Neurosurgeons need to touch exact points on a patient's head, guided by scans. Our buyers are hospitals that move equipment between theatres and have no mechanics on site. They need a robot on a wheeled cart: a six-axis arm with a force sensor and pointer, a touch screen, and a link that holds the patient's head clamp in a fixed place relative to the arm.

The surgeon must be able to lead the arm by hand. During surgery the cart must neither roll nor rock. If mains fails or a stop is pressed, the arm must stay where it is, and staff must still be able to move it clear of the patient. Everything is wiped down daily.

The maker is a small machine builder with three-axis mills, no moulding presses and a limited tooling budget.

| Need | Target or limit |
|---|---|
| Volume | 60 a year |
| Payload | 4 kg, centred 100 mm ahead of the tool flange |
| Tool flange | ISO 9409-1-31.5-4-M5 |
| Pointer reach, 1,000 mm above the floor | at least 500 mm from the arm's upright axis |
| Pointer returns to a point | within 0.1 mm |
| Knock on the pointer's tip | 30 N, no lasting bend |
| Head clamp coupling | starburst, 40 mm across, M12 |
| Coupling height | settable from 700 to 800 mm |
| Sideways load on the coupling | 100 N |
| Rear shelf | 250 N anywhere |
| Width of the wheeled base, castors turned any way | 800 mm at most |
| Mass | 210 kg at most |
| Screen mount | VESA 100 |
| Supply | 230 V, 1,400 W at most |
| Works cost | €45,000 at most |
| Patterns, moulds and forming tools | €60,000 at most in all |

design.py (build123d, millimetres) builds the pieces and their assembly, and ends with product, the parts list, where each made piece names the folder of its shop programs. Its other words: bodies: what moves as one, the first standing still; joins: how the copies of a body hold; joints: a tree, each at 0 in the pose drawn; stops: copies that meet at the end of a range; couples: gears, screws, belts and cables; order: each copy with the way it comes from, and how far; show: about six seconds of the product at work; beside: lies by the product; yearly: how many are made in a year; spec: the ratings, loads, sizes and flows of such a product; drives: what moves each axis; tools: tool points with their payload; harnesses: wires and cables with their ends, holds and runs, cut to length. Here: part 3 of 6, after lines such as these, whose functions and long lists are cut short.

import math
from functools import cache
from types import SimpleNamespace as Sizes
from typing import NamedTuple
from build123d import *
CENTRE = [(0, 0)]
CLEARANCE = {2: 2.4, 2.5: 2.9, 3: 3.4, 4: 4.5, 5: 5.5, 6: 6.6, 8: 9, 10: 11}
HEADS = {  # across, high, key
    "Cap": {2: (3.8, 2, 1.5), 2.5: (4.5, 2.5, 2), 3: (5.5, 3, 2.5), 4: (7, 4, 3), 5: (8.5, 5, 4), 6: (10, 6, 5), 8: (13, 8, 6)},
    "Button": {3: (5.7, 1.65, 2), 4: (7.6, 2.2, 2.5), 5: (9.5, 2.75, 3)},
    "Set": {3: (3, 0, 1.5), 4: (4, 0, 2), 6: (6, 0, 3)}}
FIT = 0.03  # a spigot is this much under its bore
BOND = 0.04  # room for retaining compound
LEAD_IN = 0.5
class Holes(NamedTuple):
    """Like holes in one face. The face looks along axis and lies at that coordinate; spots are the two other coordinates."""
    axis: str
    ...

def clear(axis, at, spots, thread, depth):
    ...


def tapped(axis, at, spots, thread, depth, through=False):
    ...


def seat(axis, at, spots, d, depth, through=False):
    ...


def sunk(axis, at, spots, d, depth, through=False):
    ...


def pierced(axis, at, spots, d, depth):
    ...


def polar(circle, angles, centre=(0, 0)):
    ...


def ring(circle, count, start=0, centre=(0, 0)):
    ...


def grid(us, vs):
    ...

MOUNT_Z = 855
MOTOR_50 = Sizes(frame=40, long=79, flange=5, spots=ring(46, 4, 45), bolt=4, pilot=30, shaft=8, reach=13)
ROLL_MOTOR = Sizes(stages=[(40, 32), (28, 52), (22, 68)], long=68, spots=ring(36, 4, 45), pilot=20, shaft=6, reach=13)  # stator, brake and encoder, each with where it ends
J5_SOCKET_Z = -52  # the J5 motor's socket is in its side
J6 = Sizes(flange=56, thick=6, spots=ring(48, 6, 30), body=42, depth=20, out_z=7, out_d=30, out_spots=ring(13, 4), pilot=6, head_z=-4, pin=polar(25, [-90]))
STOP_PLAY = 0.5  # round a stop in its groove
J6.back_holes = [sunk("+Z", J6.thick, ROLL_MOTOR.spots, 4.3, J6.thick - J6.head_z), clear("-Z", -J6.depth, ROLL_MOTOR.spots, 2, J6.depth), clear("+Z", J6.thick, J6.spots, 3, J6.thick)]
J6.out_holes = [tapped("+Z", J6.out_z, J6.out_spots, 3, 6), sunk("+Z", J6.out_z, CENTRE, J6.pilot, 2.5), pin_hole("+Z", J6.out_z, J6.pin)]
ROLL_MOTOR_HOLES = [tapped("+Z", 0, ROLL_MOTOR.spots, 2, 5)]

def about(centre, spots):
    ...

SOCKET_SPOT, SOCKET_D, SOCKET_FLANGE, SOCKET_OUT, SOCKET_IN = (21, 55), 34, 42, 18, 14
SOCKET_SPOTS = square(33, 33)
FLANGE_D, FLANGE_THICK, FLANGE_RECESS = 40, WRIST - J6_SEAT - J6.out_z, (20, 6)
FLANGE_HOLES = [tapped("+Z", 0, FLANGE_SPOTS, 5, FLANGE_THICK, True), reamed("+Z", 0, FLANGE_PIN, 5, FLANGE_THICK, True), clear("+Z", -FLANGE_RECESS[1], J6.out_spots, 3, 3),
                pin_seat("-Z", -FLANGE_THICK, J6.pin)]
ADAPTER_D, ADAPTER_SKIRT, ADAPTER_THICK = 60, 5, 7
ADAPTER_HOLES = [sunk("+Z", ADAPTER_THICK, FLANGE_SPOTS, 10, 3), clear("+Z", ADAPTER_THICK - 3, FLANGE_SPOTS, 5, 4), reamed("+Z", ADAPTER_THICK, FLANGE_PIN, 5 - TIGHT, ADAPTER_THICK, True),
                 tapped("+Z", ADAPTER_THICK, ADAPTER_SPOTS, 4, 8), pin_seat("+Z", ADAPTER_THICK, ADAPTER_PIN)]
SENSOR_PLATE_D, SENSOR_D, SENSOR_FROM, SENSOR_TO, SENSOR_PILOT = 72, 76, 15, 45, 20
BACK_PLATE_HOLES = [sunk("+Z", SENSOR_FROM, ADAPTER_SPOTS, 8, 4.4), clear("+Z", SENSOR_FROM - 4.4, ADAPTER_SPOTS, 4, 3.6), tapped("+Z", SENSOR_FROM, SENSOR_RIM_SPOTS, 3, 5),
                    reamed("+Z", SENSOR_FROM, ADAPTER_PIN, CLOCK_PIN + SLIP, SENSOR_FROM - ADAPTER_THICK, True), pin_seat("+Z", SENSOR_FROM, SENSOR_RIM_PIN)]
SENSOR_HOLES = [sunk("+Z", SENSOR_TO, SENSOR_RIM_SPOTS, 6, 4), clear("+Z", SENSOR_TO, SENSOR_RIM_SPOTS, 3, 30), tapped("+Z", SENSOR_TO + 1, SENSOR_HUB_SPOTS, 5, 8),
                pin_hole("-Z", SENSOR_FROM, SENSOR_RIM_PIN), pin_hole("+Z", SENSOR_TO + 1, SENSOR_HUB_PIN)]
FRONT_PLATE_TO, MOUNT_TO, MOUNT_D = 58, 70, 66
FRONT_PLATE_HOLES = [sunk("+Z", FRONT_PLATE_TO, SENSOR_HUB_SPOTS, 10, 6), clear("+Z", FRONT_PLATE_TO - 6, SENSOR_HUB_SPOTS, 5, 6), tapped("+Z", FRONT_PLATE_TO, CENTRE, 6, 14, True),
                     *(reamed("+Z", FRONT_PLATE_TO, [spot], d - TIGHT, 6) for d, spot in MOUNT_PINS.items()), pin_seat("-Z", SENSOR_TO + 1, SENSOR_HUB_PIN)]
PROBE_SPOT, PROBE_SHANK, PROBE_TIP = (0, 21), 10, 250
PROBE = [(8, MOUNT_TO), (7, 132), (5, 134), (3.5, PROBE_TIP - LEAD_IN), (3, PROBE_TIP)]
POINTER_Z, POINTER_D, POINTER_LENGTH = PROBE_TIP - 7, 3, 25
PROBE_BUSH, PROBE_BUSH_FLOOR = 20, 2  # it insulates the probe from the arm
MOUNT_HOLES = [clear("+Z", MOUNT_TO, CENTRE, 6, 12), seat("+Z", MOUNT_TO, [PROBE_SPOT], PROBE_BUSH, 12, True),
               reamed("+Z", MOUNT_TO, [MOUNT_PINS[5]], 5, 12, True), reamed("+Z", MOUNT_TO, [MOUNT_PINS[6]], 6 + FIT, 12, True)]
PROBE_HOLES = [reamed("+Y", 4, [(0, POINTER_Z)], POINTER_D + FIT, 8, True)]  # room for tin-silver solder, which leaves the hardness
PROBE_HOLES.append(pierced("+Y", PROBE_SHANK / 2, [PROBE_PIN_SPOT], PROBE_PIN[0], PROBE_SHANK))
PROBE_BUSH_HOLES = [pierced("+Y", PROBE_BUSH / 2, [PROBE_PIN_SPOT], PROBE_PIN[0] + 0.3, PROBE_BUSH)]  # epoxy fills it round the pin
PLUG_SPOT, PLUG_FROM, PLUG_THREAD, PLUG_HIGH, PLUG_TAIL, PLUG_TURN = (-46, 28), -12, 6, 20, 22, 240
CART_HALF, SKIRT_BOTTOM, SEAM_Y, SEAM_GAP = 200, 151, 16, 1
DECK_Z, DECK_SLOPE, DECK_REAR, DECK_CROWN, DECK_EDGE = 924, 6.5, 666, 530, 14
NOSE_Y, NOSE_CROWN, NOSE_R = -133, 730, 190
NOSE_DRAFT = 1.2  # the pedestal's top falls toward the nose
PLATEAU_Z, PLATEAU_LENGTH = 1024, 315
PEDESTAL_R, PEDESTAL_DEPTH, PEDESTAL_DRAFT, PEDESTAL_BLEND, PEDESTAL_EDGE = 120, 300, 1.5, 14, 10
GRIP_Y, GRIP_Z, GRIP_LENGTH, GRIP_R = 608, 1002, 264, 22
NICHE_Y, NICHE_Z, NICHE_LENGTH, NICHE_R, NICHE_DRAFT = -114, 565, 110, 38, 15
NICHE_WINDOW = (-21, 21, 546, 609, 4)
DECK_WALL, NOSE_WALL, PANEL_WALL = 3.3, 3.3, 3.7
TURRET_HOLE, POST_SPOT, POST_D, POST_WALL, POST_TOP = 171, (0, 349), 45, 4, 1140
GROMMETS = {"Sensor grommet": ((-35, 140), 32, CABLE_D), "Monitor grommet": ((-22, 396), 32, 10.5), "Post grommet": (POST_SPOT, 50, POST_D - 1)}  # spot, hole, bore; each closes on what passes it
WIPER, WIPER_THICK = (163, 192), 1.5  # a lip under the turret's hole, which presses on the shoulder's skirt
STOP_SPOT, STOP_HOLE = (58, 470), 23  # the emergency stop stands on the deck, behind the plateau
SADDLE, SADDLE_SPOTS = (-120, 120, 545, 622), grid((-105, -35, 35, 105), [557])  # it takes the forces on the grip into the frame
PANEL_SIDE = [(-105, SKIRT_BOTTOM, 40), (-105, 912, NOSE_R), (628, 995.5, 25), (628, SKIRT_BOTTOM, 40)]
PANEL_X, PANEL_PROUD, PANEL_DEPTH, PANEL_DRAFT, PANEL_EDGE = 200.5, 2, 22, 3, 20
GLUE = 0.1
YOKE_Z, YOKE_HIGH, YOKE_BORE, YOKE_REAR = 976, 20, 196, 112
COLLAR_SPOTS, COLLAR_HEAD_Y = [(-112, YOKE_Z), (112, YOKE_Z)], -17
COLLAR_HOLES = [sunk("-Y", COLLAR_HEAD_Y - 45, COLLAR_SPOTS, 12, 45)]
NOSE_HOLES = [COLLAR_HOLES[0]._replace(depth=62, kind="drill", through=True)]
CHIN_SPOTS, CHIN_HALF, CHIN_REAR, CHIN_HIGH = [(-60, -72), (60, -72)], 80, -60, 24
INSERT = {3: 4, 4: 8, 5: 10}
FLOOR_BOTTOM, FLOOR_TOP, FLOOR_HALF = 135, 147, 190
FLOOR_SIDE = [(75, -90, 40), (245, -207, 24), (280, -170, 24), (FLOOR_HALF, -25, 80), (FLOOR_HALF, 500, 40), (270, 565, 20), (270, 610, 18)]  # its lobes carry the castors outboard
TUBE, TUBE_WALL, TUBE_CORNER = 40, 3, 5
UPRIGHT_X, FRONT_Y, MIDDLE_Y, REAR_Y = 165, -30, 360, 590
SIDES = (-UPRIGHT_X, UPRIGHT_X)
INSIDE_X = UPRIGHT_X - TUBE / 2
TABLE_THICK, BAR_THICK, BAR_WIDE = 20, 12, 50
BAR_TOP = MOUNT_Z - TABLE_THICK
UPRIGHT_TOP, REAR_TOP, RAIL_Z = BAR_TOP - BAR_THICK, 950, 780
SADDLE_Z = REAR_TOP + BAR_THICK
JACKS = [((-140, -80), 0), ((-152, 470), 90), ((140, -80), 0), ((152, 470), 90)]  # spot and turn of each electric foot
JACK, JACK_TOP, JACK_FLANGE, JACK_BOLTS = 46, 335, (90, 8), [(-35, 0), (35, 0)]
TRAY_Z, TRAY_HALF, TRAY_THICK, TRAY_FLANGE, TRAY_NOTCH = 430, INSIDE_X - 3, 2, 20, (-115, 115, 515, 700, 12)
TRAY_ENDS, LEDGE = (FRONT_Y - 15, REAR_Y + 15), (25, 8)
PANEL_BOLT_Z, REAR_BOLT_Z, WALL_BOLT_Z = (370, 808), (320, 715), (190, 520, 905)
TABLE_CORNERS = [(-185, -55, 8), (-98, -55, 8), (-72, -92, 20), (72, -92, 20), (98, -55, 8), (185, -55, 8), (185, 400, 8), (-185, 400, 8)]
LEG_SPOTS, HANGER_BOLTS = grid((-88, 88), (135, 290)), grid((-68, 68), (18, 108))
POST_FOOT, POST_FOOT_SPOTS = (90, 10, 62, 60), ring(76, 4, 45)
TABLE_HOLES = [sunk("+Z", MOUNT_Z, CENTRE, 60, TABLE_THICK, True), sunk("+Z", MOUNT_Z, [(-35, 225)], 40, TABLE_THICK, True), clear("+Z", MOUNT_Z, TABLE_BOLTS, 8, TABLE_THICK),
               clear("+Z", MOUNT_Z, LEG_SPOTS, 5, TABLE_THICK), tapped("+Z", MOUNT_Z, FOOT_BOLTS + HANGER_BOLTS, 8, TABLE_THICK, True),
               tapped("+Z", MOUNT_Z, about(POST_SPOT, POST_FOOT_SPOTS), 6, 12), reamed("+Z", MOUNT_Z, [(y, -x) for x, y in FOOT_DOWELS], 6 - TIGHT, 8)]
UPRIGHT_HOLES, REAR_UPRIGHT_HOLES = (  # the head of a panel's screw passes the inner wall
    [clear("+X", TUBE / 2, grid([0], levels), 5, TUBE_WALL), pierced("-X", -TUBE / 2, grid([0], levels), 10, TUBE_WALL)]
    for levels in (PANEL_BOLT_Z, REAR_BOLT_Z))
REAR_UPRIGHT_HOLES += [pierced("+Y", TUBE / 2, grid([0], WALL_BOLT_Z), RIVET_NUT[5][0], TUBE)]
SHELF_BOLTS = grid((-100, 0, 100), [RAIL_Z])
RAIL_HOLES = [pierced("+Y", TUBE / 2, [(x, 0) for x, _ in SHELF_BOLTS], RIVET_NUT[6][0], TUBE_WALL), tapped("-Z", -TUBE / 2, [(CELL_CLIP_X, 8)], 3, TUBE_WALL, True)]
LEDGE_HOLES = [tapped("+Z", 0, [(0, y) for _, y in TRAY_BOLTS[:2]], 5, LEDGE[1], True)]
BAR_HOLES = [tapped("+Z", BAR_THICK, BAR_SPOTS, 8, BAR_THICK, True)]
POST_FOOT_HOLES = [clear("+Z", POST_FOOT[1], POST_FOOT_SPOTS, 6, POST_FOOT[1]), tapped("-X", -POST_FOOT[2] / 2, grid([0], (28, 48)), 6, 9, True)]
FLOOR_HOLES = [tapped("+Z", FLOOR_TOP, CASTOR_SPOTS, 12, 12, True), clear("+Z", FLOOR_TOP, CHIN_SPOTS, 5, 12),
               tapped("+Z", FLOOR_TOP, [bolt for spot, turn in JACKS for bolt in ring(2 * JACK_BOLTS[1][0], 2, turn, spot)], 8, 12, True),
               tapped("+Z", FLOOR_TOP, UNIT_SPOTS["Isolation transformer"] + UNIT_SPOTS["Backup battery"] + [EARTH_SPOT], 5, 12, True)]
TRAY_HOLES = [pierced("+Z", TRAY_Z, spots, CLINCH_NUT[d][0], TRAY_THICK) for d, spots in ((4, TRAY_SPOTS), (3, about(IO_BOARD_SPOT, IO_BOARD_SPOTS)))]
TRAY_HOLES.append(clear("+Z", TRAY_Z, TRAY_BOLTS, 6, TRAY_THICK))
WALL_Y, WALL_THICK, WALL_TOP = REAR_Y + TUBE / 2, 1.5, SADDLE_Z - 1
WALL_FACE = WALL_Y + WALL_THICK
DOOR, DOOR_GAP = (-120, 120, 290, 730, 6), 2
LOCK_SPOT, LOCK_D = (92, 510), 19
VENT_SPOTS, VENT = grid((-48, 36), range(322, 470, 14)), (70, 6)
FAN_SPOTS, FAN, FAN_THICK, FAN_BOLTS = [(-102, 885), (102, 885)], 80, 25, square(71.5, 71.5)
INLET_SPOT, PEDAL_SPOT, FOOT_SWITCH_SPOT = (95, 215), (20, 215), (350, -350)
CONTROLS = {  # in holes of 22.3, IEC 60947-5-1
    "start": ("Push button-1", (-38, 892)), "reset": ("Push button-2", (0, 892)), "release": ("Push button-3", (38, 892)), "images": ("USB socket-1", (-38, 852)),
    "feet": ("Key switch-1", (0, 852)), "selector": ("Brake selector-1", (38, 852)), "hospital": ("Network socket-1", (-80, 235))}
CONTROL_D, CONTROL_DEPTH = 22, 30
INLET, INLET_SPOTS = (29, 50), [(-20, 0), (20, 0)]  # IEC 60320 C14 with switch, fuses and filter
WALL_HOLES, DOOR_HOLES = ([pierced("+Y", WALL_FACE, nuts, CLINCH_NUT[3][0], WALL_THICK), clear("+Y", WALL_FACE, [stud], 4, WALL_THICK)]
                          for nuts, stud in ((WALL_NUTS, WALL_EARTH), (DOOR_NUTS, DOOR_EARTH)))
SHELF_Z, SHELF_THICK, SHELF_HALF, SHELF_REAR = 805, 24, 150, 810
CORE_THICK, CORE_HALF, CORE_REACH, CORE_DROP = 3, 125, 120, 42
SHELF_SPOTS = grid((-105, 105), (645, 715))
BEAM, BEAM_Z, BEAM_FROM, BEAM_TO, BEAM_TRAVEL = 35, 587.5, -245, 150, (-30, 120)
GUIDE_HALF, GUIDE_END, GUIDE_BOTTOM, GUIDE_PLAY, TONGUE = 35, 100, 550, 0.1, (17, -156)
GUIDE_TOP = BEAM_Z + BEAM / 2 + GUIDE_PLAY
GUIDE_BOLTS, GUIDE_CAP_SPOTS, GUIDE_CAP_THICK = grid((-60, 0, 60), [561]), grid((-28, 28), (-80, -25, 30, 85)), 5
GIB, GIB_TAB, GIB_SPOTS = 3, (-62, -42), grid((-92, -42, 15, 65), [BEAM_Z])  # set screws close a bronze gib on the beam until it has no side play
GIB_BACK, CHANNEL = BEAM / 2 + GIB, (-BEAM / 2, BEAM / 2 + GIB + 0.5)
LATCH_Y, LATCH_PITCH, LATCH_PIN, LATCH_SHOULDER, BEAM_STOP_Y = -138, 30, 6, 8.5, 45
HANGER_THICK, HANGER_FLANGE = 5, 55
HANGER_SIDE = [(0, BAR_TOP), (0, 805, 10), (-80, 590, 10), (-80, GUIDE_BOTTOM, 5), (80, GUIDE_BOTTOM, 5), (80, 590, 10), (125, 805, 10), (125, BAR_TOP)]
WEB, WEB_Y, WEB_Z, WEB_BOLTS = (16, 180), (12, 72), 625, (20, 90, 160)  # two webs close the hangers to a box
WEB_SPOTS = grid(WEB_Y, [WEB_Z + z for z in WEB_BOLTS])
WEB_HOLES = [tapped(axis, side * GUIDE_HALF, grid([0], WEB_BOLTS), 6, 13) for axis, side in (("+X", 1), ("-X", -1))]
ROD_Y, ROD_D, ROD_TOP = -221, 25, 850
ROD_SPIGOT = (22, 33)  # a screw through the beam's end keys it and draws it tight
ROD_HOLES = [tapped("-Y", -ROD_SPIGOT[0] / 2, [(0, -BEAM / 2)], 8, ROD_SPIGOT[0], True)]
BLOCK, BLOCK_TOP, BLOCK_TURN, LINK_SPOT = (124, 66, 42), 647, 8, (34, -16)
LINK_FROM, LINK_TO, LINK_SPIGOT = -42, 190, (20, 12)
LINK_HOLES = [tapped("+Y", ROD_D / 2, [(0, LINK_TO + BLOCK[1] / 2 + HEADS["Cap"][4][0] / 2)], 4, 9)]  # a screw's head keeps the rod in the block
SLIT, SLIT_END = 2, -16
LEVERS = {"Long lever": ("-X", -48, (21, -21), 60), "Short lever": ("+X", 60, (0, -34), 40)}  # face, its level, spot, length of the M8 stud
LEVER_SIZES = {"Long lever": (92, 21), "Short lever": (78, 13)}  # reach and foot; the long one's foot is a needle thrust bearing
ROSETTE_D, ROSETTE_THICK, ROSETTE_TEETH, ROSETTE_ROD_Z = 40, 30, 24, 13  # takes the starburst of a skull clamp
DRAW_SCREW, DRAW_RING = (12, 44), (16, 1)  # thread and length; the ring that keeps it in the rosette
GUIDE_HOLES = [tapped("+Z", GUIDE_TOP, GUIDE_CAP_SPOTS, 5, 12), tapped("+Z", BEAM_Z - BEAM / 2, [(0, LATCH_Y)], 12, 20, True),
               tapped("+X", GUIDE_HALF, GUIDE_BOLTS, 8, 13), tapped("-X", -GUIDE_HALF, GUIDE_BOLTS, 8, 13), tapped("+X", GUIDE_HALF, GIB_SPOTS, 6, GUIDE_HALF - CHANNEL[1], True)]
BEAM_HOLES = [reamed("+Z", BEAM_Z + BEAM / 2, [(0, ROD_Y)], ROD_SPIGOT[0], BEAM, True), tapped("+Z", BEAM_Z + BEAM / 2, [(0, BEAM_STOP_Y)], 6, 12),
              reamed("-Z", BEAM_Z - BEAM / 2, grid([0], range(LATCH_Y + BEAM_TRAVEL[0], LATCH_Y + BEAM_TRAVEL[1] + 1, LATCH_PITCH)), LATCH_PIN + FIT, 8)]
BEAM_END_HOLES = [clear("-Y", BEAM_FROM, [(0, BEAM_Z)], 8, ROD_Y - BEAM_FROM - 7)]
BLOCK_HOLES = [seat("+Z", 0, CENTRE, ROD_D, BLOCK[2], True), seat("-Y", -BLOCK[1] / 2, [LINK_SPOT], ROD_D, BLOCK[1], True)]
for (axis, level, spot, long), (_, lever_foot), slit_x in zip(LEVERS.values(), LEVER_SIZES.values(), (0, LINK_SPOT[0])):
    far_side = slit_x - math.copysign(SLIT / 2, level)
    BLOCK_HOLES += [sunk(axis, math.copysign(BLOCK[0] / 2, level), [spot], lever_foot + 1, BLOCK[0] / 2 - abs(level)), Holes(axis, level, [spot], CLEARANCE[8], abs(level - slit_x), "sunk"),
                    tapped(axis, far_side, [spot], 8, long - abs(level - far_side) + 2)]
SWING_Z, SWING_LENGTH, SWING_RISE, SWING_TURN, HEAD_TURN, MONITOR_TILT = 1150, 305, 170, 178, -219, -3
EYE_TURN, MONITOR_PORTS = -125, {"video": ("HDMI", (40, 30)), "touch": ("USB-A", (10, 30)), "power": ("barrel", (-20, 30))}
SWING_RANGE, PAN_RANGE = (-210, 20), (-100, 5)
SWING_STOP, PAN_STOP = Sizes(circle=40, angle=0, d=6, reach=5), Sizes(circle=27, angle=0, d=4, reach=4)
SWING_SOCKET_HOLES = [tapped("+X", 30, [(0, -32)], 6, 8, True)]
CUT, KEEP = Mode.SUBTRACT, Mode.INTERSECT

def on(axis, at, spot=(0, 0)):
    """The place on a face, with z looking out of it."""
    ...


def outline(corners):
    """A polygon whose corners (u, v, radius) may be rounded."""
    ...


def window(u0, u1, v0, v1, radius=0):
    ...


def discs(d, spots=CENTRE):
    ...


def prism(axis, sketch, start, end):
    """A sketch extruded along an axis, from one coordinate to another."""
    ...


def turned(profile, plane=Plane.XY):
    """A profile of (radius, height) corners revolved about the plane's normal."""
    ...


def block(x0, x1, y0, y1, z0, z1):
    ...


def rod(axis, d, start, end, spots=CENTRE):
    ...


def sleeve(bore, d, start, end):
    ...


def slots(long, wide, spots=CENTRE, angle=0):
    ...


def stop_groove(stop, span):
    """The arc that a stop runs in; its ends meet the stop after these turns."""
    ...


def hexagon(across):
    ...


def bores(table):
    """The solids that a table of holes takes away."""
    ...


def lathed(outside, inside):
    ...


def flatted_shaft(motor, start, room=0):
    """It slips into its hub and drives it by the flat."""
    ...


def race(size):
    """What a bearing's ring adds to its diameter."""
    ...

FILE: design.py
def bearing_outer(size):
    _, d, wide = size
    with BuildPart() as outer:
        add(sleeve(d - race(size), d, 0, wide))
        chamfer(outer.edges().filter_by(GeomType.CIRCLE), race(size) / 10)
    return outer.part


def stop_pin(axis):
    """Its free end is z = 0."""
    return dowel(axis.stop.pin, axis.stop.long)


def stop_buffer(axis):
    return sleeve(axis.stop.pin, axis.stop.d, 0, axis.stop.reach)


def motor_socket(motor):
    return on("-X", -motor.frame / 2, (0, J5_SOCKET_Z)) if motor is MOTOR_50 else on("-Z", -motor.long)


def servo_motor(motor):
    """Stator, brake and encoder in one case; its face is z = 0."""
    with BuildPart() as case:
        with BuildSketch():
            RectangleRounded(motor.frame, motor.frame, min(5, motor.frame / 10))
        extrude(amount=-motor.long)
        for u, v in motor.spots:  # the corners are cut back for the screws
            add(prism("Z", slots(30, 2 * motor.bolt, [(u + math.copysign(7, u), v + math.copysign(7, v))], math.copysign(45, u * v)), -motor.long, -motor.flange), mode=CUT)
        for part in (0.55, 0.8):  # seams of brake and encoder
            add(sleeve(motor.frame - 1, 2 * motor.frame, -part * motor.long - 0.6, -part * motor.long), mode=CUT)
        add(rod("Z", motor.pilot, 0, 1.5))
        add(motor_socket(motor) * block(-9.8, 9.8, -3.8, 3.8, -0.8, 0), mode=CUT)  # Micro-Fit, 12 poles
        add([rod("Z", motor.shaft + 0.1, -motor.long / 2, 2), *bores([clear("+Z", 0, motor.spots, motor.bolt, motor.flange)])], mode=CUT)
    return case.part


def make_j6_motor():
    with BuildPart() as case:
        add([rod("Z", d, -end, 0) for d, end in ROLL_MOTOR.stages])
        add(rod("Z", ROLL_MOTOR.pilot, 0, 1.5))
        add([rod("Z", ROLL_MOTOR.shaft + 0.1, -ROLL_MOTOR.long / 2, 2), *bores(ROLL_MOTOR_HOLES)], mode=CUT)
    return case.part


def servo_shaft(motor):
    return flatted_shaft(motor, 0.2 - motor.long / 2)


def pitch_radius(joint, wheel):
    return joint.teeth[wheel] * joint.belt.pitch / (2 * math.pi)


def pulley_middle(joint):
    return joint.pulley_z + joint.belt.flange + joint.belt.face / 2


def pulley_holes(joint, wheel):
    return [tapped("+X", pitch_radius(joint, wheel), [(0, pulley_middle(joint))], joint.set_screw, pitch_radius(joint, wheel) - joint.shafts[wheel].shaft / 2 + 1, True)]


def along_belt(joint, s, h):
    """The point that lies s along the belt, from the top of the reducer's pulley, and h outside its pitch line."""
    r1, r2 = pitch_radius(joint, 0), pitch_radius(joint, 1)
    a = math.asin((r1 - r2) / joint.centres)
    run, wrap = joint.centres * math.cos(a), r2 * (math.pi - 2 * a)
    if s < run:
        return (r1 + h) * math.sin(a) + s * math.cos(a), (r1 + h) * math.cos(a) - s * math.sin(a)
    if s < run + wrap:
        return polar(2 * (r2 + h), [90 - math.degrees(a + (s - run) / r2)], (joint.centres, 0))[0]
    if s < 2 * run + wrap:
        x, y = along_belt(joint, 2 * run + wrap - s - 1e-9, h)
        return x, -y
    return polar(2 * (r1 + h), [math.degrees(a - (s - 2 * run - wrap) / r1) - 90])[0]


def pulley(joint, wheel):
    """Wheel 0 sits on the reducer and is plain, so that the belt slides on to it; wheel 1, on the motor, guides the belt between flanges."""
    belt, radius = joint.belt, pitch_radius(joint, wheel) - joint.belt.land
    x, y = along_belt(joint, ((joint.belt_teeth - 2, math.ceil(joint.centres / belt.pitch) + 1)[wheel] + 0.5) * belt.pitch, 0)
    with BuildPart() as wheel_part:
        with BuildSketch(Plane.XY.offset(joint.pulley_z + belt.flange)):
            Circle(radius)
            with PolarLocations(radius, joint.teeth[wheel], joint.toward + math.degrees(math.atan2(y, x - wheel * joint.centres))):
                Rectangle(2 * belt.groove[1], belt.groove[0], mode=CUT)
        extrude(amount=belt.face)
        if wheel:
            add([rod("Z", 2 * radius + 4, z, z + belt.flange) for z in (joint.pulley_z, joint.pulley_z + belt.flange + belt.face)])
        add([rod("Z", joint.shafts[wheel].shaft, 0, 40), *bores(pulley_holes(joint, wheel))], mode=CUT)
    return wheel_part.part


def timing_belt(joint):
    belt = joint.belt
    half = [(u, -belt.land - depth) for u, depth in belt.tooth]
    teeth = [along_belt(joint, (k + 0.5) * belt.pitch + u, h) for k in range(joint.belt_teeth) for u, h in [(-u, h) for u, h in half[::-1]] + half]
    (x1, y1), (x2, y2) = along_belt(joint, 0, belt.back), along_belt(joint, joint.centres, belt.back)
    with BuildPart() as loop:
        with BuildSketch(Plane.XY.offset(pulley_middle(joint))):
            with BuildLine():
                Line((x1, y1), (x2, y2))
                ThreePointArc((x2, y2), (joint.centres + pitch_radius(joint, 1) + belt.back, 0), (x2, -y2))
                Line((x2, -y2), (x1, -y1))
                ThreePointArc((x1, -y1), (-pitch_radius(joint, 0) - belt.back, 0), (x1, y1))
            make_face()
            add(outline(teeth), mode=CUT)
        extrude(amount=belt.wide / 2, both=True)
    return loop.part


def make_j6_reducer():
    with BuildPart() as case:
        add(turned([(ROLL_MOTOR.pilot / 2 + FIT, -J6.depth), ((J6.body - FIT) / 2, -J6.depth), ((J6.body - FIT) / 2, 0), (J6.flange / 2, 0), (J6.flange / 2, J6.thick),
                    (J6.out_d / 2 + 0.2, J6.thick), (J6.out_d / 2 + 0.2, 4 - J6.depth), (ROLL_MOTOR.pilot / 2 + FIT, 4 - J6.depth)]))
        add(bores(J6.back_holes), mode=CUT)
    return case.part


def make_j6_output():
    with BuildPart() as output:
        add(rod("Z", J6.out_d, 4.3 - J6.depth, J6.out_z))
        add([rod("Z", J6.out_d - 2, -J6.depth, -4), *bores(J6.out_holes)], mode=CUT)
    return output.part


def make_j6_wave_generator():
    """Its bore has the motor shaft's flat."""
    with BuildPart() as cam:
        add(rod("Z", J6.out_d - 2.4, 4.3 - J6.depth, -4.3))
        add(Pos(0, 0, -J6.depth) * flatted_shaft(ROLL_MOTOR, 0, BOND), mode=CUT)
    return cam.part


# ---------------------------------------------------------------- flange, sensor and pointer
def plate_profile(d, start, end):
    return [(d / 2 - LEAD_IN, end), (d / 2, end - LEAD_IN), (d / 2, start + LEAD_IN), (d / 2 - LEAD_IN, start)]


def spigot(d, start, end):
    """A pilot that goes on from a face at start, with its lead-in."""
    r, back = (d - FIT) / 2, math.copysign(LEAD_IN, start - end)
    return [(r, start), (r, end + back), (r - LEAD_IN, end)]


FLANGE_PROFILE = plate_profile(FLANGE_D - FIT, -FLANGE_THICK, 0) + spigot(J6.pilot, -FLANGE_THICK, -FLANGE_THICK - 2)
FLANGE_SEAT = [seat("+Z", 0, CENTRE, *FLANGE_RECESS)]
ADAPTER_PROFILE = plate_profile(ADAPTER_D - FIT, -ADAPTER_SKIRT, ADAPTER_THICK)
ADAPTER_SEAT = [seat("-Z", -ADAPTER_SKIRT, CENTRE, FLANGE_D, ADAPTER_SKIRT)]
BACK_PLATE_PROFILE = spigot(SENSOR_PILOT, SENSOR_FROM, SENSOR_FROM + 2)[::-1] + plate_profile(SENSOR_PLATE_D, ADAPTER_THICK - 3, SENSOR_FROM)
BACK_PLATE_SEAT = [seat("-Z", ADAPTER_THICK - 3, CENTRE, ADAPTER_D, 3)]
FRONT_PLATE_PROFILE = plate_profile(SENSOR_PLATE_D + 2, SENSOR_TO + 1, FRONT_PLATE_TO) + spigot(SENSOR_PILOT, SENSOR_TO + 1, SENSOR_TO - 1)
MOUNT_PROFILE = plate_profile(MOUNT_D, FRONT_PLATE_TO, MOUNT_TO)
PROBE_PROFILE = PROBE[::-1] + spigot(PROBE_SHANK, MOUNT_TO, FRONT_PLATE_TO + PROBE_BUSH_FLOOR + 0.5)
PROBE_BUSH_PROFILE = plate_profile(PROBE_BUSH - BOND, FRONT_PLATE_TO, MOUNT_TO)
PROBE_BUSH_SEAT = [seat("+Z", MOUNT_TO, CENTRE, PROBE_SHANK, MOUNT_TO - FRONT_PLATE_TO - PROBE_BUSH_FLOOR)]
POINTER_PROFILE = [(0.3, POINTER_LENGTH), *spigot(POINTER_D + FIT, POINTER_LENGTH - 7, 0)]


def turned_piece(profile, holes=()):
    with BuildPart() as piece:
        add(lathed(profile, []))
        if holes:
            add(bores(holes), mode=CUT)
    return piece.part


def make_tool_flange():
    return turned_piece(FLANGE_PROFILE, FLANGE_SEAT + FLANGE_HOLES)


def make_wrist_adapter():
    return turned_piece(ADAPTER_PROFILE, ADAPTER_SEAT + ADAPTER_HOLES)


def make_sensor_back_plate():
    return turned_piece(BACK_PLATE_PROFILE, BACK_PLATE_SEAT + BACK_PLATE_HOLES)


def make_sensor_front_plate():
    return turned_piece(FRONT_PLATE_PROFILE, FRONT_PLATE_HOLES)


def make_tool_mount():
    return turned_piece(MOUNT_PROFILE, MOUNT_HOLES)


def make_probe_bush():
    return turned_piece(PROBE_BUSH_PROFILE, PROBE_BUSH_SEAT + PROBE_BUSH_HOLES)


def make_probe():
    return turned_piece(PROBE_PROFILE, PROBE_HOLES)


def make_pointer():
    return turned_piece(POINTER_PROFILE)


def make_force_sensor():
    """A rim and a hub that four gauged spokes join."""
    with BuildPart() as sensor:
        add(lathed(plate_profile(SENSOR_D, SENSOR_FROM, SENSOR_TO), []))
        add(rod("Z", 52, SENSOR_TO, SENSOR_TO + 1))
        add(sleeve(52, 55, SENSOR_FROM + 6, SENSOR_TO) - [block(-40, 40, -3, 3, 0, SENSOR_TO - 6), block(-3, 3, -40, 40, 0, SENSOR_TO - 6)], mode=CUT)
        add(sleeve(SENSOR_D - 1, SENSOR_D + 1, SENSOR_TO - 10, SENSOR_TO - 9), mode=CUT)
        add(prism("X", window(PLUG_SPOT[0] - 8, -34, PLUG_SPOT[1] - 8, PLUG_SPOT[1] + 7, 2), PLUG_FROM, -PLUG_FROM))
        add(rod("X", 8, PLUG_FROM - PLUG_THREAD, PLUG_FROM, [PLUG_SPOT]))  # M8 socket, IEC 61076-2-104
        add(bores(SENSOR_HOLES + [seat("+Z", SENSOR_TO + 1, CENTRE, SENSOR_PILOT, 3), seat("-Z", SENSOR_FROM, CENTRE, SENSOR_PILOT, 3)]), mode=CUT)
    return sensor.part


PLUG_EXIT = Pos(0, 0, PLUG_HIGH - 5.5) * Rot(0, 0, PLUG_TURN) * on("+X", PLUG_TAIL)

def make_sensor_plug():
    """An angled plug, which leads the cable away from the wrist."""
    with BuildPart() as plug:
        add(turned([(0, PLUG_THREAD + 1), (4, PLUG_THREAD + 1), (4, 0), (5.5, 0), (5.5, 8), (4.5, 9), (5, 10), (5, PLUG_HIGH, 1.5), (0, PLUG_HIGH)]))
        add(PLUG_EXIT * turned([(0, -PLUG_TAIL), (3.8, -PLUG_TAIL), (3.8, -10), (2.6, 0), (0, 0)]))
    return plug.part


def hand_screw(thread, long, knob, high, neck):
    """Its tip is z = -long; a fluted knob stands on a neck above z = 0."""
    with BuildPart() as screw_part:
        add(turned([(0, -long), (thread / 2 - 1, -long), (thread / 2, 1 - long), (thread / 2, 0), (thread, 0), (thread, neck), (knob / 2, neck, 1), (knob / 2, high, 2), (0, high)]))
        add(rod("Z", knob / 6, neck, high, ring(knob * 1.08, 12)), mode=CUT)
    return screw_part.part


def make_arm_socket():
    with BuildPart() as socket:
        add(prism("Z", window(-SOCKET_FLANGE / 2, SOCKET_FLANGE / 2, -SOCKET_FLANGE / 2, SOCKET_FLANGE / 2, 4), 0, 3))
        add(rod("Z", SOCKET_D, -SOCKET_IN, SOCKET_OUT))
        add(rod("Z", 40, 7, SOCKET_OUT))  # M40 x 1.5, for the plug's ring
        add(bores([clear("+Z", 3, SOCKET_SPOTS, 3, 3), sunk("+Z", SOCKET_OUT, CENTRE, SOCKET_D - 4, 2)]), mode=CUT)
    return socket.part


# ---------------------------------------------------------------- the cart's shells
def deck_z(y):
    return DECK_Z + y * math.tan(math.radians(DECK_SLOPE))


@cache
def cart_skin(wall=0, fall=0):
    """The blue body, or what a wall leaves of it: crowned nose, sloping deck, and the pedestal that runs back as a plateau."""
    with BuildPart() as pedestal:
        with BuildSketch(Plane.XY.offset(PLATEAU_Z - PEDESTAL_DEPTH)):
            with Locations((0, PLATEAU_LENGTH / 2)):
                SlotCenterToCenter(PLATEAU_LENGTH, 2 * (PEDESTAL_R - wall + PEDESTAL_DEPTH * math.tan(math.radians(PEDESTAL_DRAFT))), rotation=90)
        extrude(amount=PEDESTAL_DEPTH + 20, taper=PEDESTAL_DRAFT)
        split(bisect_by=Plane(Pos(0, SEAM_Y, PLATEAU_Z - wall) * Rot(fall, 0, 0)), keep=Keep.BOTTOM)
        fillet(pedestal.faces().sort_by(Axis.Z)[-1].edges(), PEDESTAL_EDGE - wall)
    with BuildPart() as body:
        with BuildSketch():
            add(window(-CART_HALF - 60, CART_HALF + 60, -300, 800))
            add(discs(2 * (NOSE_CROWN - wall), [(0, NOSE_Y + NOSE_CROWN)]), mode=KEEP)
            add(discs(2 * (DECK_CROWN - wall), [(0, DECK_REAR + 5 - DECK_CROWN)]), mode=KEEP)
        extrude(amount=1100)
        add(Pos(0, DECK_REAR - DECK_CROWN, 0) * turned([(DECK_CROWN - wall - 5, 1100), (DECK_CROWN - wall + 4.5, 880), (600, 880), (600, 1100)]), mode=CUT)  # draft of the rear skirt
        split(bisect_by=Plane(Pos(0, 0, DECK_Z) * Rot(DECK_SLOPE, 0, 0)).offset(-wall), keep=Keep.BOTTOM)
        fillet(body.edges().sort_by_distance((0, NOSE_Y - 10, DECK_Z))[0], NOSE_R - wall)
        fillet(body.edges().sort_by_distance((0, DECK_REAR, PLATEAU_Z))[0], DECK_EDGE - wall)
        add(pedestal.part)
        fillet(body.edges(Select.NEW), PEDESTAL_BLEND + wall)
        with BuildSketch(Plane.XY.offset(GRIP_Z)):  # the hand grip is a round-bottomed trough
            with Locations((0, GRIP_Y)):
                SlotCenterToCenter(GRIP_LENGTH, 2 * (GRIP_R + wall))
                Rectangle(2 * GRIP_LENGTH, 100, align=(Align.CENTER, Align.MAX), mode=CUT)
        revolve(axis=Axis((0, GRIP_Y, GRIP_Z), (1, 0, 0)), mode=CUT)
        with BuildSketch(Plane(on("-Y", NICHE_Y + wall, (0, NICHE_Z)))):  # the niche that the head beam comes out of
            SlotCenterToCenter(NICHE_LENGTH, 2 * (NICHE_R + wall * math.tan(math.radians(45 - NICHE_DRAFT / 2))), rotation=90)
        extrude(amount=40, taper=-NICHE_DRAFT, mode=CUT)
        fillet(body.edges(Select.NEW), 6 - wall)
        fillet(body.faces().sort_by_distance((0, NICHE_Y, NICHE_Z))[0].edges(), 4 + wall)
    return body.part


DECK_HOLES = [sunk("+Z", PLATEAU_Z, [spot], d, 8, True) for spot, d, _ in (((0, 0), TURRET_HOLE, 0), *GROMMETS.values())] + [sunk("+Z", round(deck_z(STOP_SPOT[1])) + 2, [STOP_SPOT], STOP_HOLE, 9, True)]
DECK_BOTTOM = deck_z(SEAM_Y) - 5


def make_deck():
    with BuildPart() as deck:
        add(cart_skin() & block(-CART_HALF, CART_HALF, SEAM_Y + SEAM_GAP / 2, 800, DECK_BOTTOM, 1100))
        add(cart_skin(DECK_WALL), mode=CUT)
        add(bores(DECK_HOLES), mode=CUT)
    return deck.part


def make_nose():
    with BuildPart() as nose:
        add(cart_skin(0, NOSE_DRAFT) & block(-CART_HALF, CART_HALF, -300, SEAM_Y - SEAM_GAP / 2, SKIRT_BOTTOM, 1100))
        add(cart_skin(NOSE_WALL, NOSE_DRAFT), mode=CUT)
        add(bores(DECK_HOLES[:1] + NOSE_HOLES), mode=CUT)
        add(block(-TURRET_HOLE / 2, TURRET_HOLE / 2, 0, SEAM_Y, PLATEAU_Z - 8, PLATEAU_Z), mode=CUT)  # the collar opens straight to the seam, to slide past the arm
        add(prism("Y", window(*NICHE_WINDOW), NICHE_Y - 1, NICHE_Y + 10), mode=CUT)
    return nose.part


@cache
def panel_skin(wall=0):
    """The left side panel as one solid, with its rolled edge."""
    with BuildPart() as body:
        with BuildSketch(Plane.YZ.offset(PANEL_X - 10)):
            add(outline(PANEL_SIDE))
            offset(amount=PANEL_PROUD - wall)
        extrude(amount=PANEL_DEPTH + 10 - wall, taper=PANEL_DRAFT)
        fillet(body.faces().sort_by(Axis.X)[-1].edges(), PANEL_EDGE - wall)
    return body.part


def make_left_panel():
    with BuildPart() as panel:
        add(panel_skin())
        split(bisect_by=Plane.YZ.offset(PANEL_X))
        add(panel_skin(PANEL_WALL), mode=CUT)
    return panel.part


def make_right_panel():
    with BuildPart() as panel:
        mirror(make_left_panel(), about=Plane.YZ)
    return panel.part


def insert_holes(axis, at, spots, thread):
    return sunk(axis, at, spots, thread + 1, INSERT[thread] + 2)


def bonded_leg(long):
    """A flared leg, bonded into a shell by its wide end."""
    with BuildPart() as leg:
        add(turned([(0, 0), (10, 0), (10, long - 14), (19, long - 3), (19, long), (0, long)]))
        add(bores([insert_holes("-Z", 0, CENTRE, 5)]), mode=CUT)
    return leg.part


def make_deck_leg():
    return bonded_leg(PLATEAU_Z - DECK_WALL - GLUE - MOUNT_Z)


def make_panel_boss():
    return bonded_leg(PANEL_X + PANEL_DEPTH - PANEL_WALL - GLUE - UPRIGHT_X - TUBE / 2)


def yoke(wall, start, end, holes):
    """Half a ring in the pedestal; the two sunk screws draw the halves together."""
    with BuildPart() as half:
        add(cart_skin(wall + GLUE) & block(-150, 150, start, end, YOKE_Z - YOKE_HIGH / 2, YOKE_Z + YOKE_HIGH / 2))
        add([rod("Z", YOKE_BORE, 900, 1000), *bores(holes)], mode=CUT)
    return half.part


def make_deck_yoke():
    return yoke(DECK_WALL, SEAM_Y, YOKE_REAR, [insert_holes("-Y", SEAM_Y, COLLAR_SPOTS, 4)])


def make_nose_yoke():
    return yoke(NOSE_WALL, -150, SEAM_Y, COLLAR_HOLES + [clear("-Y", COLLAR_HEAD_Y, COLLAR_SPOTS, 4, 40)])


def make_grip_saddle():
    """It is bonded under the grip's trough and screwed to the frame."""
    with BuildPart() as saddle:
        add(cart_skin(DECK_WALL + GLUE) & block(*SADDLE, SADDLE_Z, PLATEAU_Z))
        add(bores([insert_holes("-Z", SADDLE_Z, SADDLE_SPOTS, 5)]), mode=CUT)
    return saddle.part


def wiper_outline(side):
    """Side 1 lies behind the seam."""
    with BuildSketch() as lip:
        add(discs(WIPER[1]))
        add(discs(WIPER[0]), mode=CUT)
        add(window(-WIPER[1], WIPER[1], *sorted((SEAM_Y, side * WIPER[1]))), mode=KEEP)
    return lip.sketch


def wiper(side):
    with BuildPart() as lip:
        extrude(wiper_outline(side), amount=WIPER_THICK)
    return lip.part


def make_deck_wiper():
    return wiper(1)


def make_nose_wiper():
    return wiper(-1)


def make_chin_block():
    """It holds the nose's lower edge on the floor plate."""
    with BuildPart() as chin:
        with BuildSketch(Plane.XY.offset(FLOOR_TOP)):
            add(window(-CHIN_HALF, CHIN_HALF, -200, CHIN_REAR, 6))
            add(discs(2 * (NOSE_CROWN - NOSE_WALL - GLUE), [(0, NOSE_Y + NOSE_CROWN)]), mode=KEEP)
            add(window(-44, 44, -112, 0, 10), mode=CUT)
        extrude(amount=CHIN_HIGH)
        add(bores([insert_holes("-Z", FLOOR_TOP, CHIN_SPOTS, 5)]), mode=CUT)
    return chin.part


def make_shelf():
    """A tray whose rear rim is a handle."""
    with BuildPart() as shelf:
        add(prism("Z", outline([(-SHELF_HALF, WALL_FACE + 2, 10), (SHELF_HALF, WALL_FACE + 2, 10), (SHELF_HALF, SHELF_REAR, 40), (-SHELF_HALF, SHELF_REAR, 40)]), SHELF_Z, SHELF_Z + SHELF_THICK))
        add(prism("Z", slots(2 * SHELF_HALF - 56, 40, [(0, SHELF_REAR - 46)]), SHELF_Z, SHELF_Z + SHELF_THICK), mode=CUT)
        fillet(shelf.faces().sort_by(Axis.Z)[-1].edges(), 8)
        chamfer(shelf.faces().sort_by(Axis.Z)[0].edges(), 3)
        add(prism("Z", window(20 - SHELF_HALF, SHELF_HALF - 20, WALL_FACE + 16, SHELF_REAR - 80, 12), SHELF_Z + SHELF_THICK - 8, SHELF_Z + SHELF_THICK), mode=CUT)
        add(bores([insert_holes("-Z", SHELF_Z, SHELF_SPOTS, 5)]), mode=CUT)
    return shelf.part


def angle_section(u, v, reach, drop, t):
    """Sheet bent once at a radius of its thickness: a leg that hangs from (u, v), and one that runs on level."""
    return outline([(u, v - drop), (u + t, v - drop), (u + t, v - t, t), (u + reach, v - t), (u + reach, v), (u, v, 2 * t)])


def make_shelf_core():
    with BuildPart() as core:
        add(prism("X", angle_section(WALL_FACE, SHELF_Z, CORE_REACH, CORE_DROP, CORE_THICK), -CORE_HALF, CORE_HALF))
        add(bores([clear("+Z", SHELF_Z, SHELF_SPOTS, 5, CORE_THICK), clear("-Y", WALL_FACE, SHELF_BOLTS, 6, CORE_THICK)]), mode=CUT)
    return core.part


def rear_wall_outline():
    with BuildSketch() as wall:
        add(window(1 - CART_HALF, CART_HALF - 1, SKIRT_BOTTOM, WALL_TOP, 4))
        add(window(DOOR[0] - DOOR_GAP, DOOR[1] + DOOR_GAP, DOOR[2] - DOOR_GAP, DOOR[3] + DOOR_GAP, DOOR[4] + DOOR_GAP), mode=CUT)
        for d, spots in ((CLEARANCE[5], grid(SIDES, WALL_BOLT_Z)), (CLEARANCE[6], SHELF_BOLTS), (CONTROL_D + 0.3, [spot for _, spot in CONTROLS.values()]), (16.2, [PEDAL_SPOT])):
            add(discs(d, spots), mode=CUT)
        with Locations(INLET_SPOT):
            RectangleRounded(INLET[0] + 0.4, INLET[1] + 0.4, 1, mode=CUT)
        for x, z in FAN_SPOTS:
            add(discs(CLEARANCE[4], about((x, z), FAN_BOLTS)), mode=CUT)
            for v in range(-32, 33, 8):  # finger guard
                add(slots(2 * round(math.sqrt(38 ** 2 - v ** 2)), 5, [(x, z + v)]), mode=CUT)
    return wall.sketch


def make_rear_wall():
    with BuildPart() as wall:
        add(prism("Y", rear_wall_outline(), WALL_Y, WALL_FACE))
        add(bores(WALL_HOLES), mode=CUT)
    return wall.part


def door_outline():
    with BuildSketch() as door:
        add(window(*DOOR))
        add(slots(*VENT, VENT_SPOTS), mode=CUT)
        add(discs(LOCK_D + 0.2, [LOCK_SPOT]), mode=CUT)
    return door.sketch


def make_service_door():
    with BuildPart() as door:
        add(prism("Y", door_outline(), WALL_Y, WALL_FACE))
        add(bores(DOOR_HOLES), mode=CUT)
    return door.part


# ---------------------------------------------------------------- frame
def square_tube(axis, start, end, holes=()):
    inner = TUBE / 2 - TUBE_WALL
    with BuildPart() as tube:
        add(prism(axis, window(-TUBE / 2, TUBE / 2, -TUBE / 2, TUBE / 2, TUBE_CORNER), start, end))
        add([prism(axis, window(-inner, inner, -inner, inner, TUBE_CORNER - TUBE_WALL), start, end), *bores(holes)], mode=CUT)
    return tube.part


TUBES = {"upright": ("Z", FLOOR_TOP, UPRIGHT_TOP, UPRIGHT_HOLES), "rear upright": ("Z", FLOOR_TOP, REAR_TOP, REAR_UPRIGHT_HOLES), "cross rail": ("X", -INSIDE_X, INSIDE_X, RAIL_HOLES),
         "front rail": ("Y", FRONT_Y + TUBE / 2, MIDDLE_Y - TUBE / 2, [Holes("-Z", -TUBE / 2, [(0, MIDDLE_Y - 60)], 4, TUBE_WALL, through=True)]),  # vented for welding
         "rear rail": ("Y", MIDDLE_Y + TUBE / 2, REAR_Y - TUBE / 2, [Holes("-Z", -TUBE / 2, [(0, MIDDLE_Y + 60)], 4, TUBE_WALL, through=True)])}


def make_upright():
    return square_tube(*TUBES["upright"])


def make_rear_upright():
    return square_tube(*TUBES["rear upright"])


def make_cross_rail():
    return square_tube(*TUBES["cross rail"])


def make_front_rail():
    return square_tube(*TUBES["front rail"])


def make_rear_rail():
    return square_tube(*TUBES["rear rail"])


def floor_outline():
    with BuildSketch() as plate:
        add(outline(FLOOR_SIDE + [(-x, y, radius) for x, y, radius in FLOOR_SIDE[::-1]]))
        with Locations(*[spot for spot, _ in JACKS]):
            RectangleRounded(JACK + 1, JACK + 1, 8, mode=CUT)
        add(slots(100, 14, grid([70], range(270, 480, 34))), mode=CUT)  # air comes in here
    return plate.sketch


def make_floor_plate():
    with BuildPart() as plate:
        add(prism("Z", floor_outline(), FLOOR_BOTTOM, FLOOR_TOP))
        add(bores(FLOOR_HOLES), mode=CUT)
    return plate.part


BAR_OUTLINE = (-FLOOR_HALF, FLOOR_HALF, -BAR_WIDE / 2, BAR_WIDE / 2, 4)


def make_cross_bar():
    with BuildPart() as bar:
        extrude(window(*BAR_OUTLINE), amount=BAR_THICK)
        add(bores(BAR_HOLES), mode=CUT)
    return bar.part


def grip_bar_outline():
    with BuildSketch() as bar:
        add(window(-FLOOR_HALF, FLOOR_HALF, SADDLE[2], WALL_Y, 4))
    return bar.sketch


GRIP_BAR_HOLES = [clear("+Z", BAR_THICK, SADDLE_SPOTS, 6, BAR_THICK)]


def make_grip_bar():
    with BuildPart() as bar:
        extrude(grip_bar_outline(), amount=BAR_THICK)
        add(bores(GRIP_BAR_HOLES), mode=CUT)
    return bar.part


def make_tray_ledge():
    with BuildPart() as ledge:
        add(prism("Y", window(-LEDGE[0] / 2, LEDGE[0] / 2, -LEDGE[1], 0), *TRAY_ENDS))
        add(bores(LEDGE_HOLES), mode=CUT)
    return ledge.part


def make_reference_plate():
    """Arm above and head link below bolt to this one plate, so that no cover or castor lies between skull and tool."""
    with BuildPart() as plate:
        add(prism("Z", outline(TABLE_CORNERS), BAR_TOP, MOUNT_Z))
        add(bores(TABLE_HOLES), mode=CUT)
    return plate.part


def make_tray():
    """It slides in on two ledges, clear of the uprights; its wide holes take up the welded frame's errors."""
    with BuildPart() as tray:
        add(Pos(0, 0, TRAY_Z - TRAY_THICK) * Rot(0, 180, 0) * prism("Y", angle_section(-TRAY_HALF, 0, TRAY_HALF, TRAY_FLANGE, TRAY_THICK), *TRAY_ENDS))
        mirror(about=Plane.YZ)
        add([prism("Z", window(*TRAY_NOTCH), TRAY_Z - TRAY_THICK, TRAY_Z), *bores(TRAY_HOLES)], mode=CUT)
    return tray.part


# ---------------------------------------------------------------- head link
def make_left_hanger():
    with BuildPart() as hanger:
        add(prism("Y", angle_section(GUIDE_HALF, BAR_TOP, HANGER_FLANGE, BAR_TOP - GUIDE_BOTTOM, HANGER_THICK), -200, 200))
        add(prism("X", outline(HANGER_SIDE), 0, 200), mode=KEEP)
        add(bores([clear("-X", GUIDE_HALF, GUIDE_BOLTS, 8, HANGER_THICK), clear("+Z", BAR_TOP, HANGER_BOLTS[2:], 8, HANGER_THICK)]), mode=CUT)
        add(bores([clear("-X", GUIDE_HALF, WEB_SPOTS + GIB_SPOTS[1:], 6, HANGER_THICK)]), mode=CUT)
    return hanger.part


def make_right_hanger():
    with BuildPart() as hanger:
        mirror(make_left_hanger(), about=Plane.YZ)
    return hanger.part


def make_hanger_web():
    with BuildPart() as web:
        with BuildSketch():
            Rectangle(2 * GUIDE_HALF, WEB[0])
        extrude(amount=WEB[1])
        add(bores(WEB_HOLES), mode=CUT)
    return web.part


GUIDE_CORNERS = [(-GUIDE_HALF, GUIDE_END), (-GUIDE_HALF, -GUIDE_END), (-TONGUE[0], -GUIDE_END, 8.5), (-TONGUE[0], TONGUE[1], 8),
                 (TONGUE[0], TONGUE[1], 8), (TONGUE[0], -GUIDE_END, 8.5), (GUIDE_HALF, -GUIDE_END), (GUIDE_HALF, GUIDE_END)]


def make_beam_guide():
    with BuildPart() as guide:
        add(prism("Z", outline(GUIDE_CORNERS), GUIDE_BOTTOM, GUIDE_TOP))
        add(block(*CHANNEL, -200, 200, BEAM_Z - BEAM / 2, GUIDE_TOP), mode=CUT)
        add(block(-GUIDE_HALF, GUIDE_HALF, -200, -GUIDE_END, BEAM_Z - BEAM / 2, GUIDE_TOP), mode=CUT)
        add(bores(GUIDE_HOLES), mode=CUT)
    return guide.part


def guide_cap_outline():
    """The ends of its slot stop the screw on the beam."""
    with BuildSketch() as cap:
        RectangleRounded(2 * GUIDE_HALF - 0.6, 2 * GUIDE_END, 3)
        add(window(BEAM / 2 - 1, GIB_BACK + 1, GIB_TAB[0] - 0.2, GIB_TAB[1] + 0.2, 0.5), mode=CUT)
        add(discs(CLEARANCE[5], GUIDE_CAP_SPOTS), mode=CUT)
        add(slots(BEAM_TRAVEL[1] - BEAM_TRAVEL[0] + HEADS["Cap"][6][0], 11, [(0, BEAM_STOP_Y - sum(BEAM_TRAVEL) / 2)], 90), mode=CUT)
    return cap.sketch


def make_guide_cap():
    with BuildPart() as cap:
        extrude(guide_cap_outline(), amount=GUIDE_CAP_THICK)
    return cap.part


def gib_outline():
    """Its tab stands in the cap, and keeps it from going with the beam."""
    with BuildSketch() as strip:
        add(window(-GUIDE_END, GUIDE_END, BEAM_Z - BEAM / 2, BEAM_Z + BEAM / 2 - 0.5, 1))
        add(window(*GIB_TAB, BEAM_Z, BEAM_Z + BEAM / 2 + GUIDE_CAP_THICK, 1))
    return strip.sketch


def make_gib():
    with BuildPart() as gib:
        add(prism("X", gib_outline(), BEAM / 2, GIB_BACK))
    return gib.part


def make_head_beam():
    with BuildPart() as beam:
        add(prism("Y", window(-BEAM / 2, BEAM / 2, BEAM_Z - BEAM / 2, BEAM_Z + BEAM / 2, 1), BEAM_FROM, BEAM_TO))
        add(bores(BEAM_HOLES + BEAM_END_HOLES), mode=CUT)
    return beam.part


def rod_profile(long):
    """A rod that stands on z = 0."""
    r = (ROD_D - FIT) / 2
    return [(r - 1.5, long), (r, long - 1.5), (r, 0)]


UPRIGHT_ROD_PROFILE = rod_profile(ROD_TOP - BEAM_Z - BEAM / 2) + spigot(ROD_SPIGOT[0], 0, -ROD_SPIGOT[1])
LINK_ROD_PROFILE = rod_profile(LINK_TO - LINK_FROM) + spigot(LINK_SPIGOT[0], 0, -LINK_SPIGOT[1])
ROSETTE_PROFILE = plate_profile(ROSETTE_D, 0, ROSETTE_THICK)
ROSETTE_HOLES = [sunk("+Z", ROSETTE_THICK, CENTRE, 22, 3), pierced("+Z", ROSETTE_THICK - 3, CENTRE, DRAW_SCREW[0] + 0.2, ROSETTE_THICK - 3),
                 seat("+X", ROSETTE_D / 2, [(0, ROSETTE_ROD_Z)], *LINK_SPIGOT)]
ROSETTE_GROOVE, ROSETTE_TAPER = 0.6, math.pi / 2 / ROSETTE_TEETH  # the vees deepen outward, so that tooth and groove are equally wide at every radius


def make_upright_rod():
    return turned_piece(UPRIGHT_ROD_PROFILE, ROD_HOLES)


def make_link_rod():
    return turned_piece(LINK_ROD_PROFILE, LINK_HOLES)


def make_rosette():
    groove = Pos(0, 0, ROSETTE_THICK - ROSETTE_GROOVE) * Rot(0, math.degrees(ROSETTE_TAPER), 0) * prism("X", outline([(0, 0), (2.4, 2.4), (-2.4, 2.4)]), 10, ROSETTE_D / 2 + 1)
    with BuildPart() as rosette:
        add(turned_piece(ROSETTE_PROFILE, ROSETTE_HOLES))
        with PolarLocations(0, ROSETTE_TEETH):
            add(groove, mode=CUT)
    return rosette.part


DRAW_RING_Z = ROSETTE_HOLES[1].at + 0.1


def make_draw_screw():
    """It passes through the rosette into the skull clamp's thread, and draws the two starbursts together."""
    with BuildPart() as draw_screw:
        add(hand_screw(*DRAW_SCREW, ROSETTE_D - 2, 26, 8))
        add(sleeve(DRAW_SCREW[0] - 1, DRAW_RING[0], -DRAW_RING_Z - DRAW_RING[1], -DRAW_RING_Z), mode=CUT)
    return draw_screw.part


def make_draw_ring():
    with BuildPart() as clip:
        add(sleeve(DRAW_SCREW[0] - 1, DRAW_RING[0], 0, DRAW_RING[1]))
        add(block(0, DRAW_RING[0], -1, 1, 0, DRAW_RING[1]), mode=CUT)
    return clip.part


def clamp_block_outline():
    with BuildSketch() as shape:
        add(window(-BLOCK[0] / 2, BLOCK[0] / 2, -BLOCK[1] / 2, BLOCK[1] / 2))
        add(slots(BLOCK[0], BLOCK[1] + 20), mode=KEEP)
        fillet(shape.vertices().filter_by(lambda v: abs(v.Y) > 1), 3)
    return shape.sketch


def make_clamp_block():
    """Two slit clamps. 100 N on the long lever pulls 10 kN and holds 60 N m about the upright rod; the short one pulls 5 kN and holds 45 N m about the link rod."""
    with BuildPart() as clamp:
        extrude(clamp_block_outline(), amount=-BLOCK[2])
        add(bores(BLOCK_HOLES), mode=CUT)
        add(block(-SLIT / 2, SLIT / 2, SLIT_END, BLOCK[1], -BLOCK[2], 0), mode=CUT)
        add(block(LINK_SPOT[0] - SLIT / 2, LINK_SPOT[0] + SLIT / 2, -BLOCK[1], BLOCK[1], -BLOCK[2], LINK_SPOT[1]), mode=CUT)
    return clamp.part


def clamping_lever(name):
    """It bears on z = 0; the handle lifts off its ratchet to be turned out of the way."""
    long, (reach, foot) = LEVERS[name][3], LEVER_SIZES[name]
    with BuildPart() as lever:
        add(turned([(0, -long), (3.2, -long), (4, 0.8 - long), (4, 0), (foot / 2, 0), (foot / 2, 16), (10, 16), (9, 36, 2), (0, 36)]))
        add(prism("X", outline([(0, 22), (-reach, 42, 3), (-reach, 50, 3), (0, 34)]), -5, 5))
    return lever.part


def make_latch_body():
    with BuildPart() as body:
        add([rod("Z", 12, 0, 18), prism("Z", hexagon(14), -8, 0)])
        add(rod("Z", LATCH_SHOULDER + 0.05, -8, 18), mode=CUT)
    return body.part


def make_latch_pin():
    """The pin finds a hole; a turn of the knob then presses its shoulder on the beam and takes out the guide's play."""
    r, shoulder, beam = LATCH_PIN / 2, LATCH_SHOULDER / 2, BEAM_Z - BEAM / 2 - GUIDE_BOTTOM
    with BuildPart() as pin:
        add(turned([(0, beam + 6), (r - 0.8, beam + 6), (r, beam + 4), (r, beam), (shoulder, beam), (shoulder, -8), (7, -8), (7, -16), (17, -19, 1), (17, -30, 3), (0, -30)]))
        add(rod("Z", 10, -30, -17, ring(39, 5)), mode=CUT)
    return pin.part


# ---------------------------------------------------------------- monitor and swing arm
POST_FOOT_PROFILE = ([(POST_FOOT[2] / 2 - LEAD_IN, POST_FOOT[3]), (POST_FOOT[2] / 2, POST_FOOT[3] - LEAD_IN), (POST_FOOT[2] / 2, POST_FOOT[1]), (POST_FOOT[0] / 2, POST_FOOT[1]), (POST_FOOT[0] / 2, 0)],
                     [(POST_D / 2 + 1.1, POST_FOOT[3]), (POST_D / 2 + 0.1, POST_FOOT[3] - 1), (POST_D / 2 + 0.1, 0)])


def make_post_foot():
    with BuildPart() as foot:
        add(lathed(*POST_FOOT_PROFILE))
        add(bores(POST_FOOT_HOLES), mode=CUT)
    return foot.part


def make_monitor_post():
    with BuildPart() as post:
        add(sleeve(POST_D - 2 * POST_WALL, POST_D, MOUNT_Z, POST_TOP))
    return post.part


def make_swing_socket():
    with BuildPart() as socket:
        add(turned([(0, POST_TOP - SWING_Z), (POST_D / 2 + 0.1, POST_TOP - SWING_Z), (POST_D / 2 + 0.1, -55), (30, -55, 2), (30, 0, 2), (12, 0), (12, 40), (0, 40)]))
        add(Rot(0, 0, EYE_TURN) * prism("Y", window(27, 54, -50, -12, 6) - window(31, 50, -46, -16, 4), -6, 6))  # eye for the leads
        add(rod("Z", SWING_STOP.d, 0, SWING_STOP.reach, [(SWING_STOP.circle / 2, 0)]))
        add(bores(SWING_SOCKET_HOLES), mode=CUT)
    return socket.part


def make_swing_link():
    with BuildPart() as link:
        add(turned([(0, 0), (28, 0), (28, 56, 6), (0, 56)]))
        add(prism("Y", outline([(0, 6), (24, 6, 10), (SWING_LENGTH, SWING_RISE - 44), (SWING_LENGTH, SWING_RISE - 2), (SWING_LENGTH - 20, SWING_RISE - 2, 10), (0, 46)]), -17, 17))
        add(rod("Z", 44, SWING_RISE - 50, SWING_RISE, [(SWING_LENGTH, 0)]))
        add([rod("Z", 24.05, 0, 41), rod("Z", 16.05, SWING_RISE - 31, SWING_RISE, [(SWING_LENGTH, 0)])], mode=CUT)
        add(prism("Z", stop_groove(SWING_STOP, [-SWING_TURN - end for end in SWING_RANGE]), 0, SWING_STOP.reach + STOP_PLAY), mode=CUT)
        add(rod("Z", PAN_STOP.d, SWING_RISE, SWING_RISE + PAN_STOP.reach, [(SWING_LENGTH + PAN_STOP.circle / 2, 0)]))
    return link.part
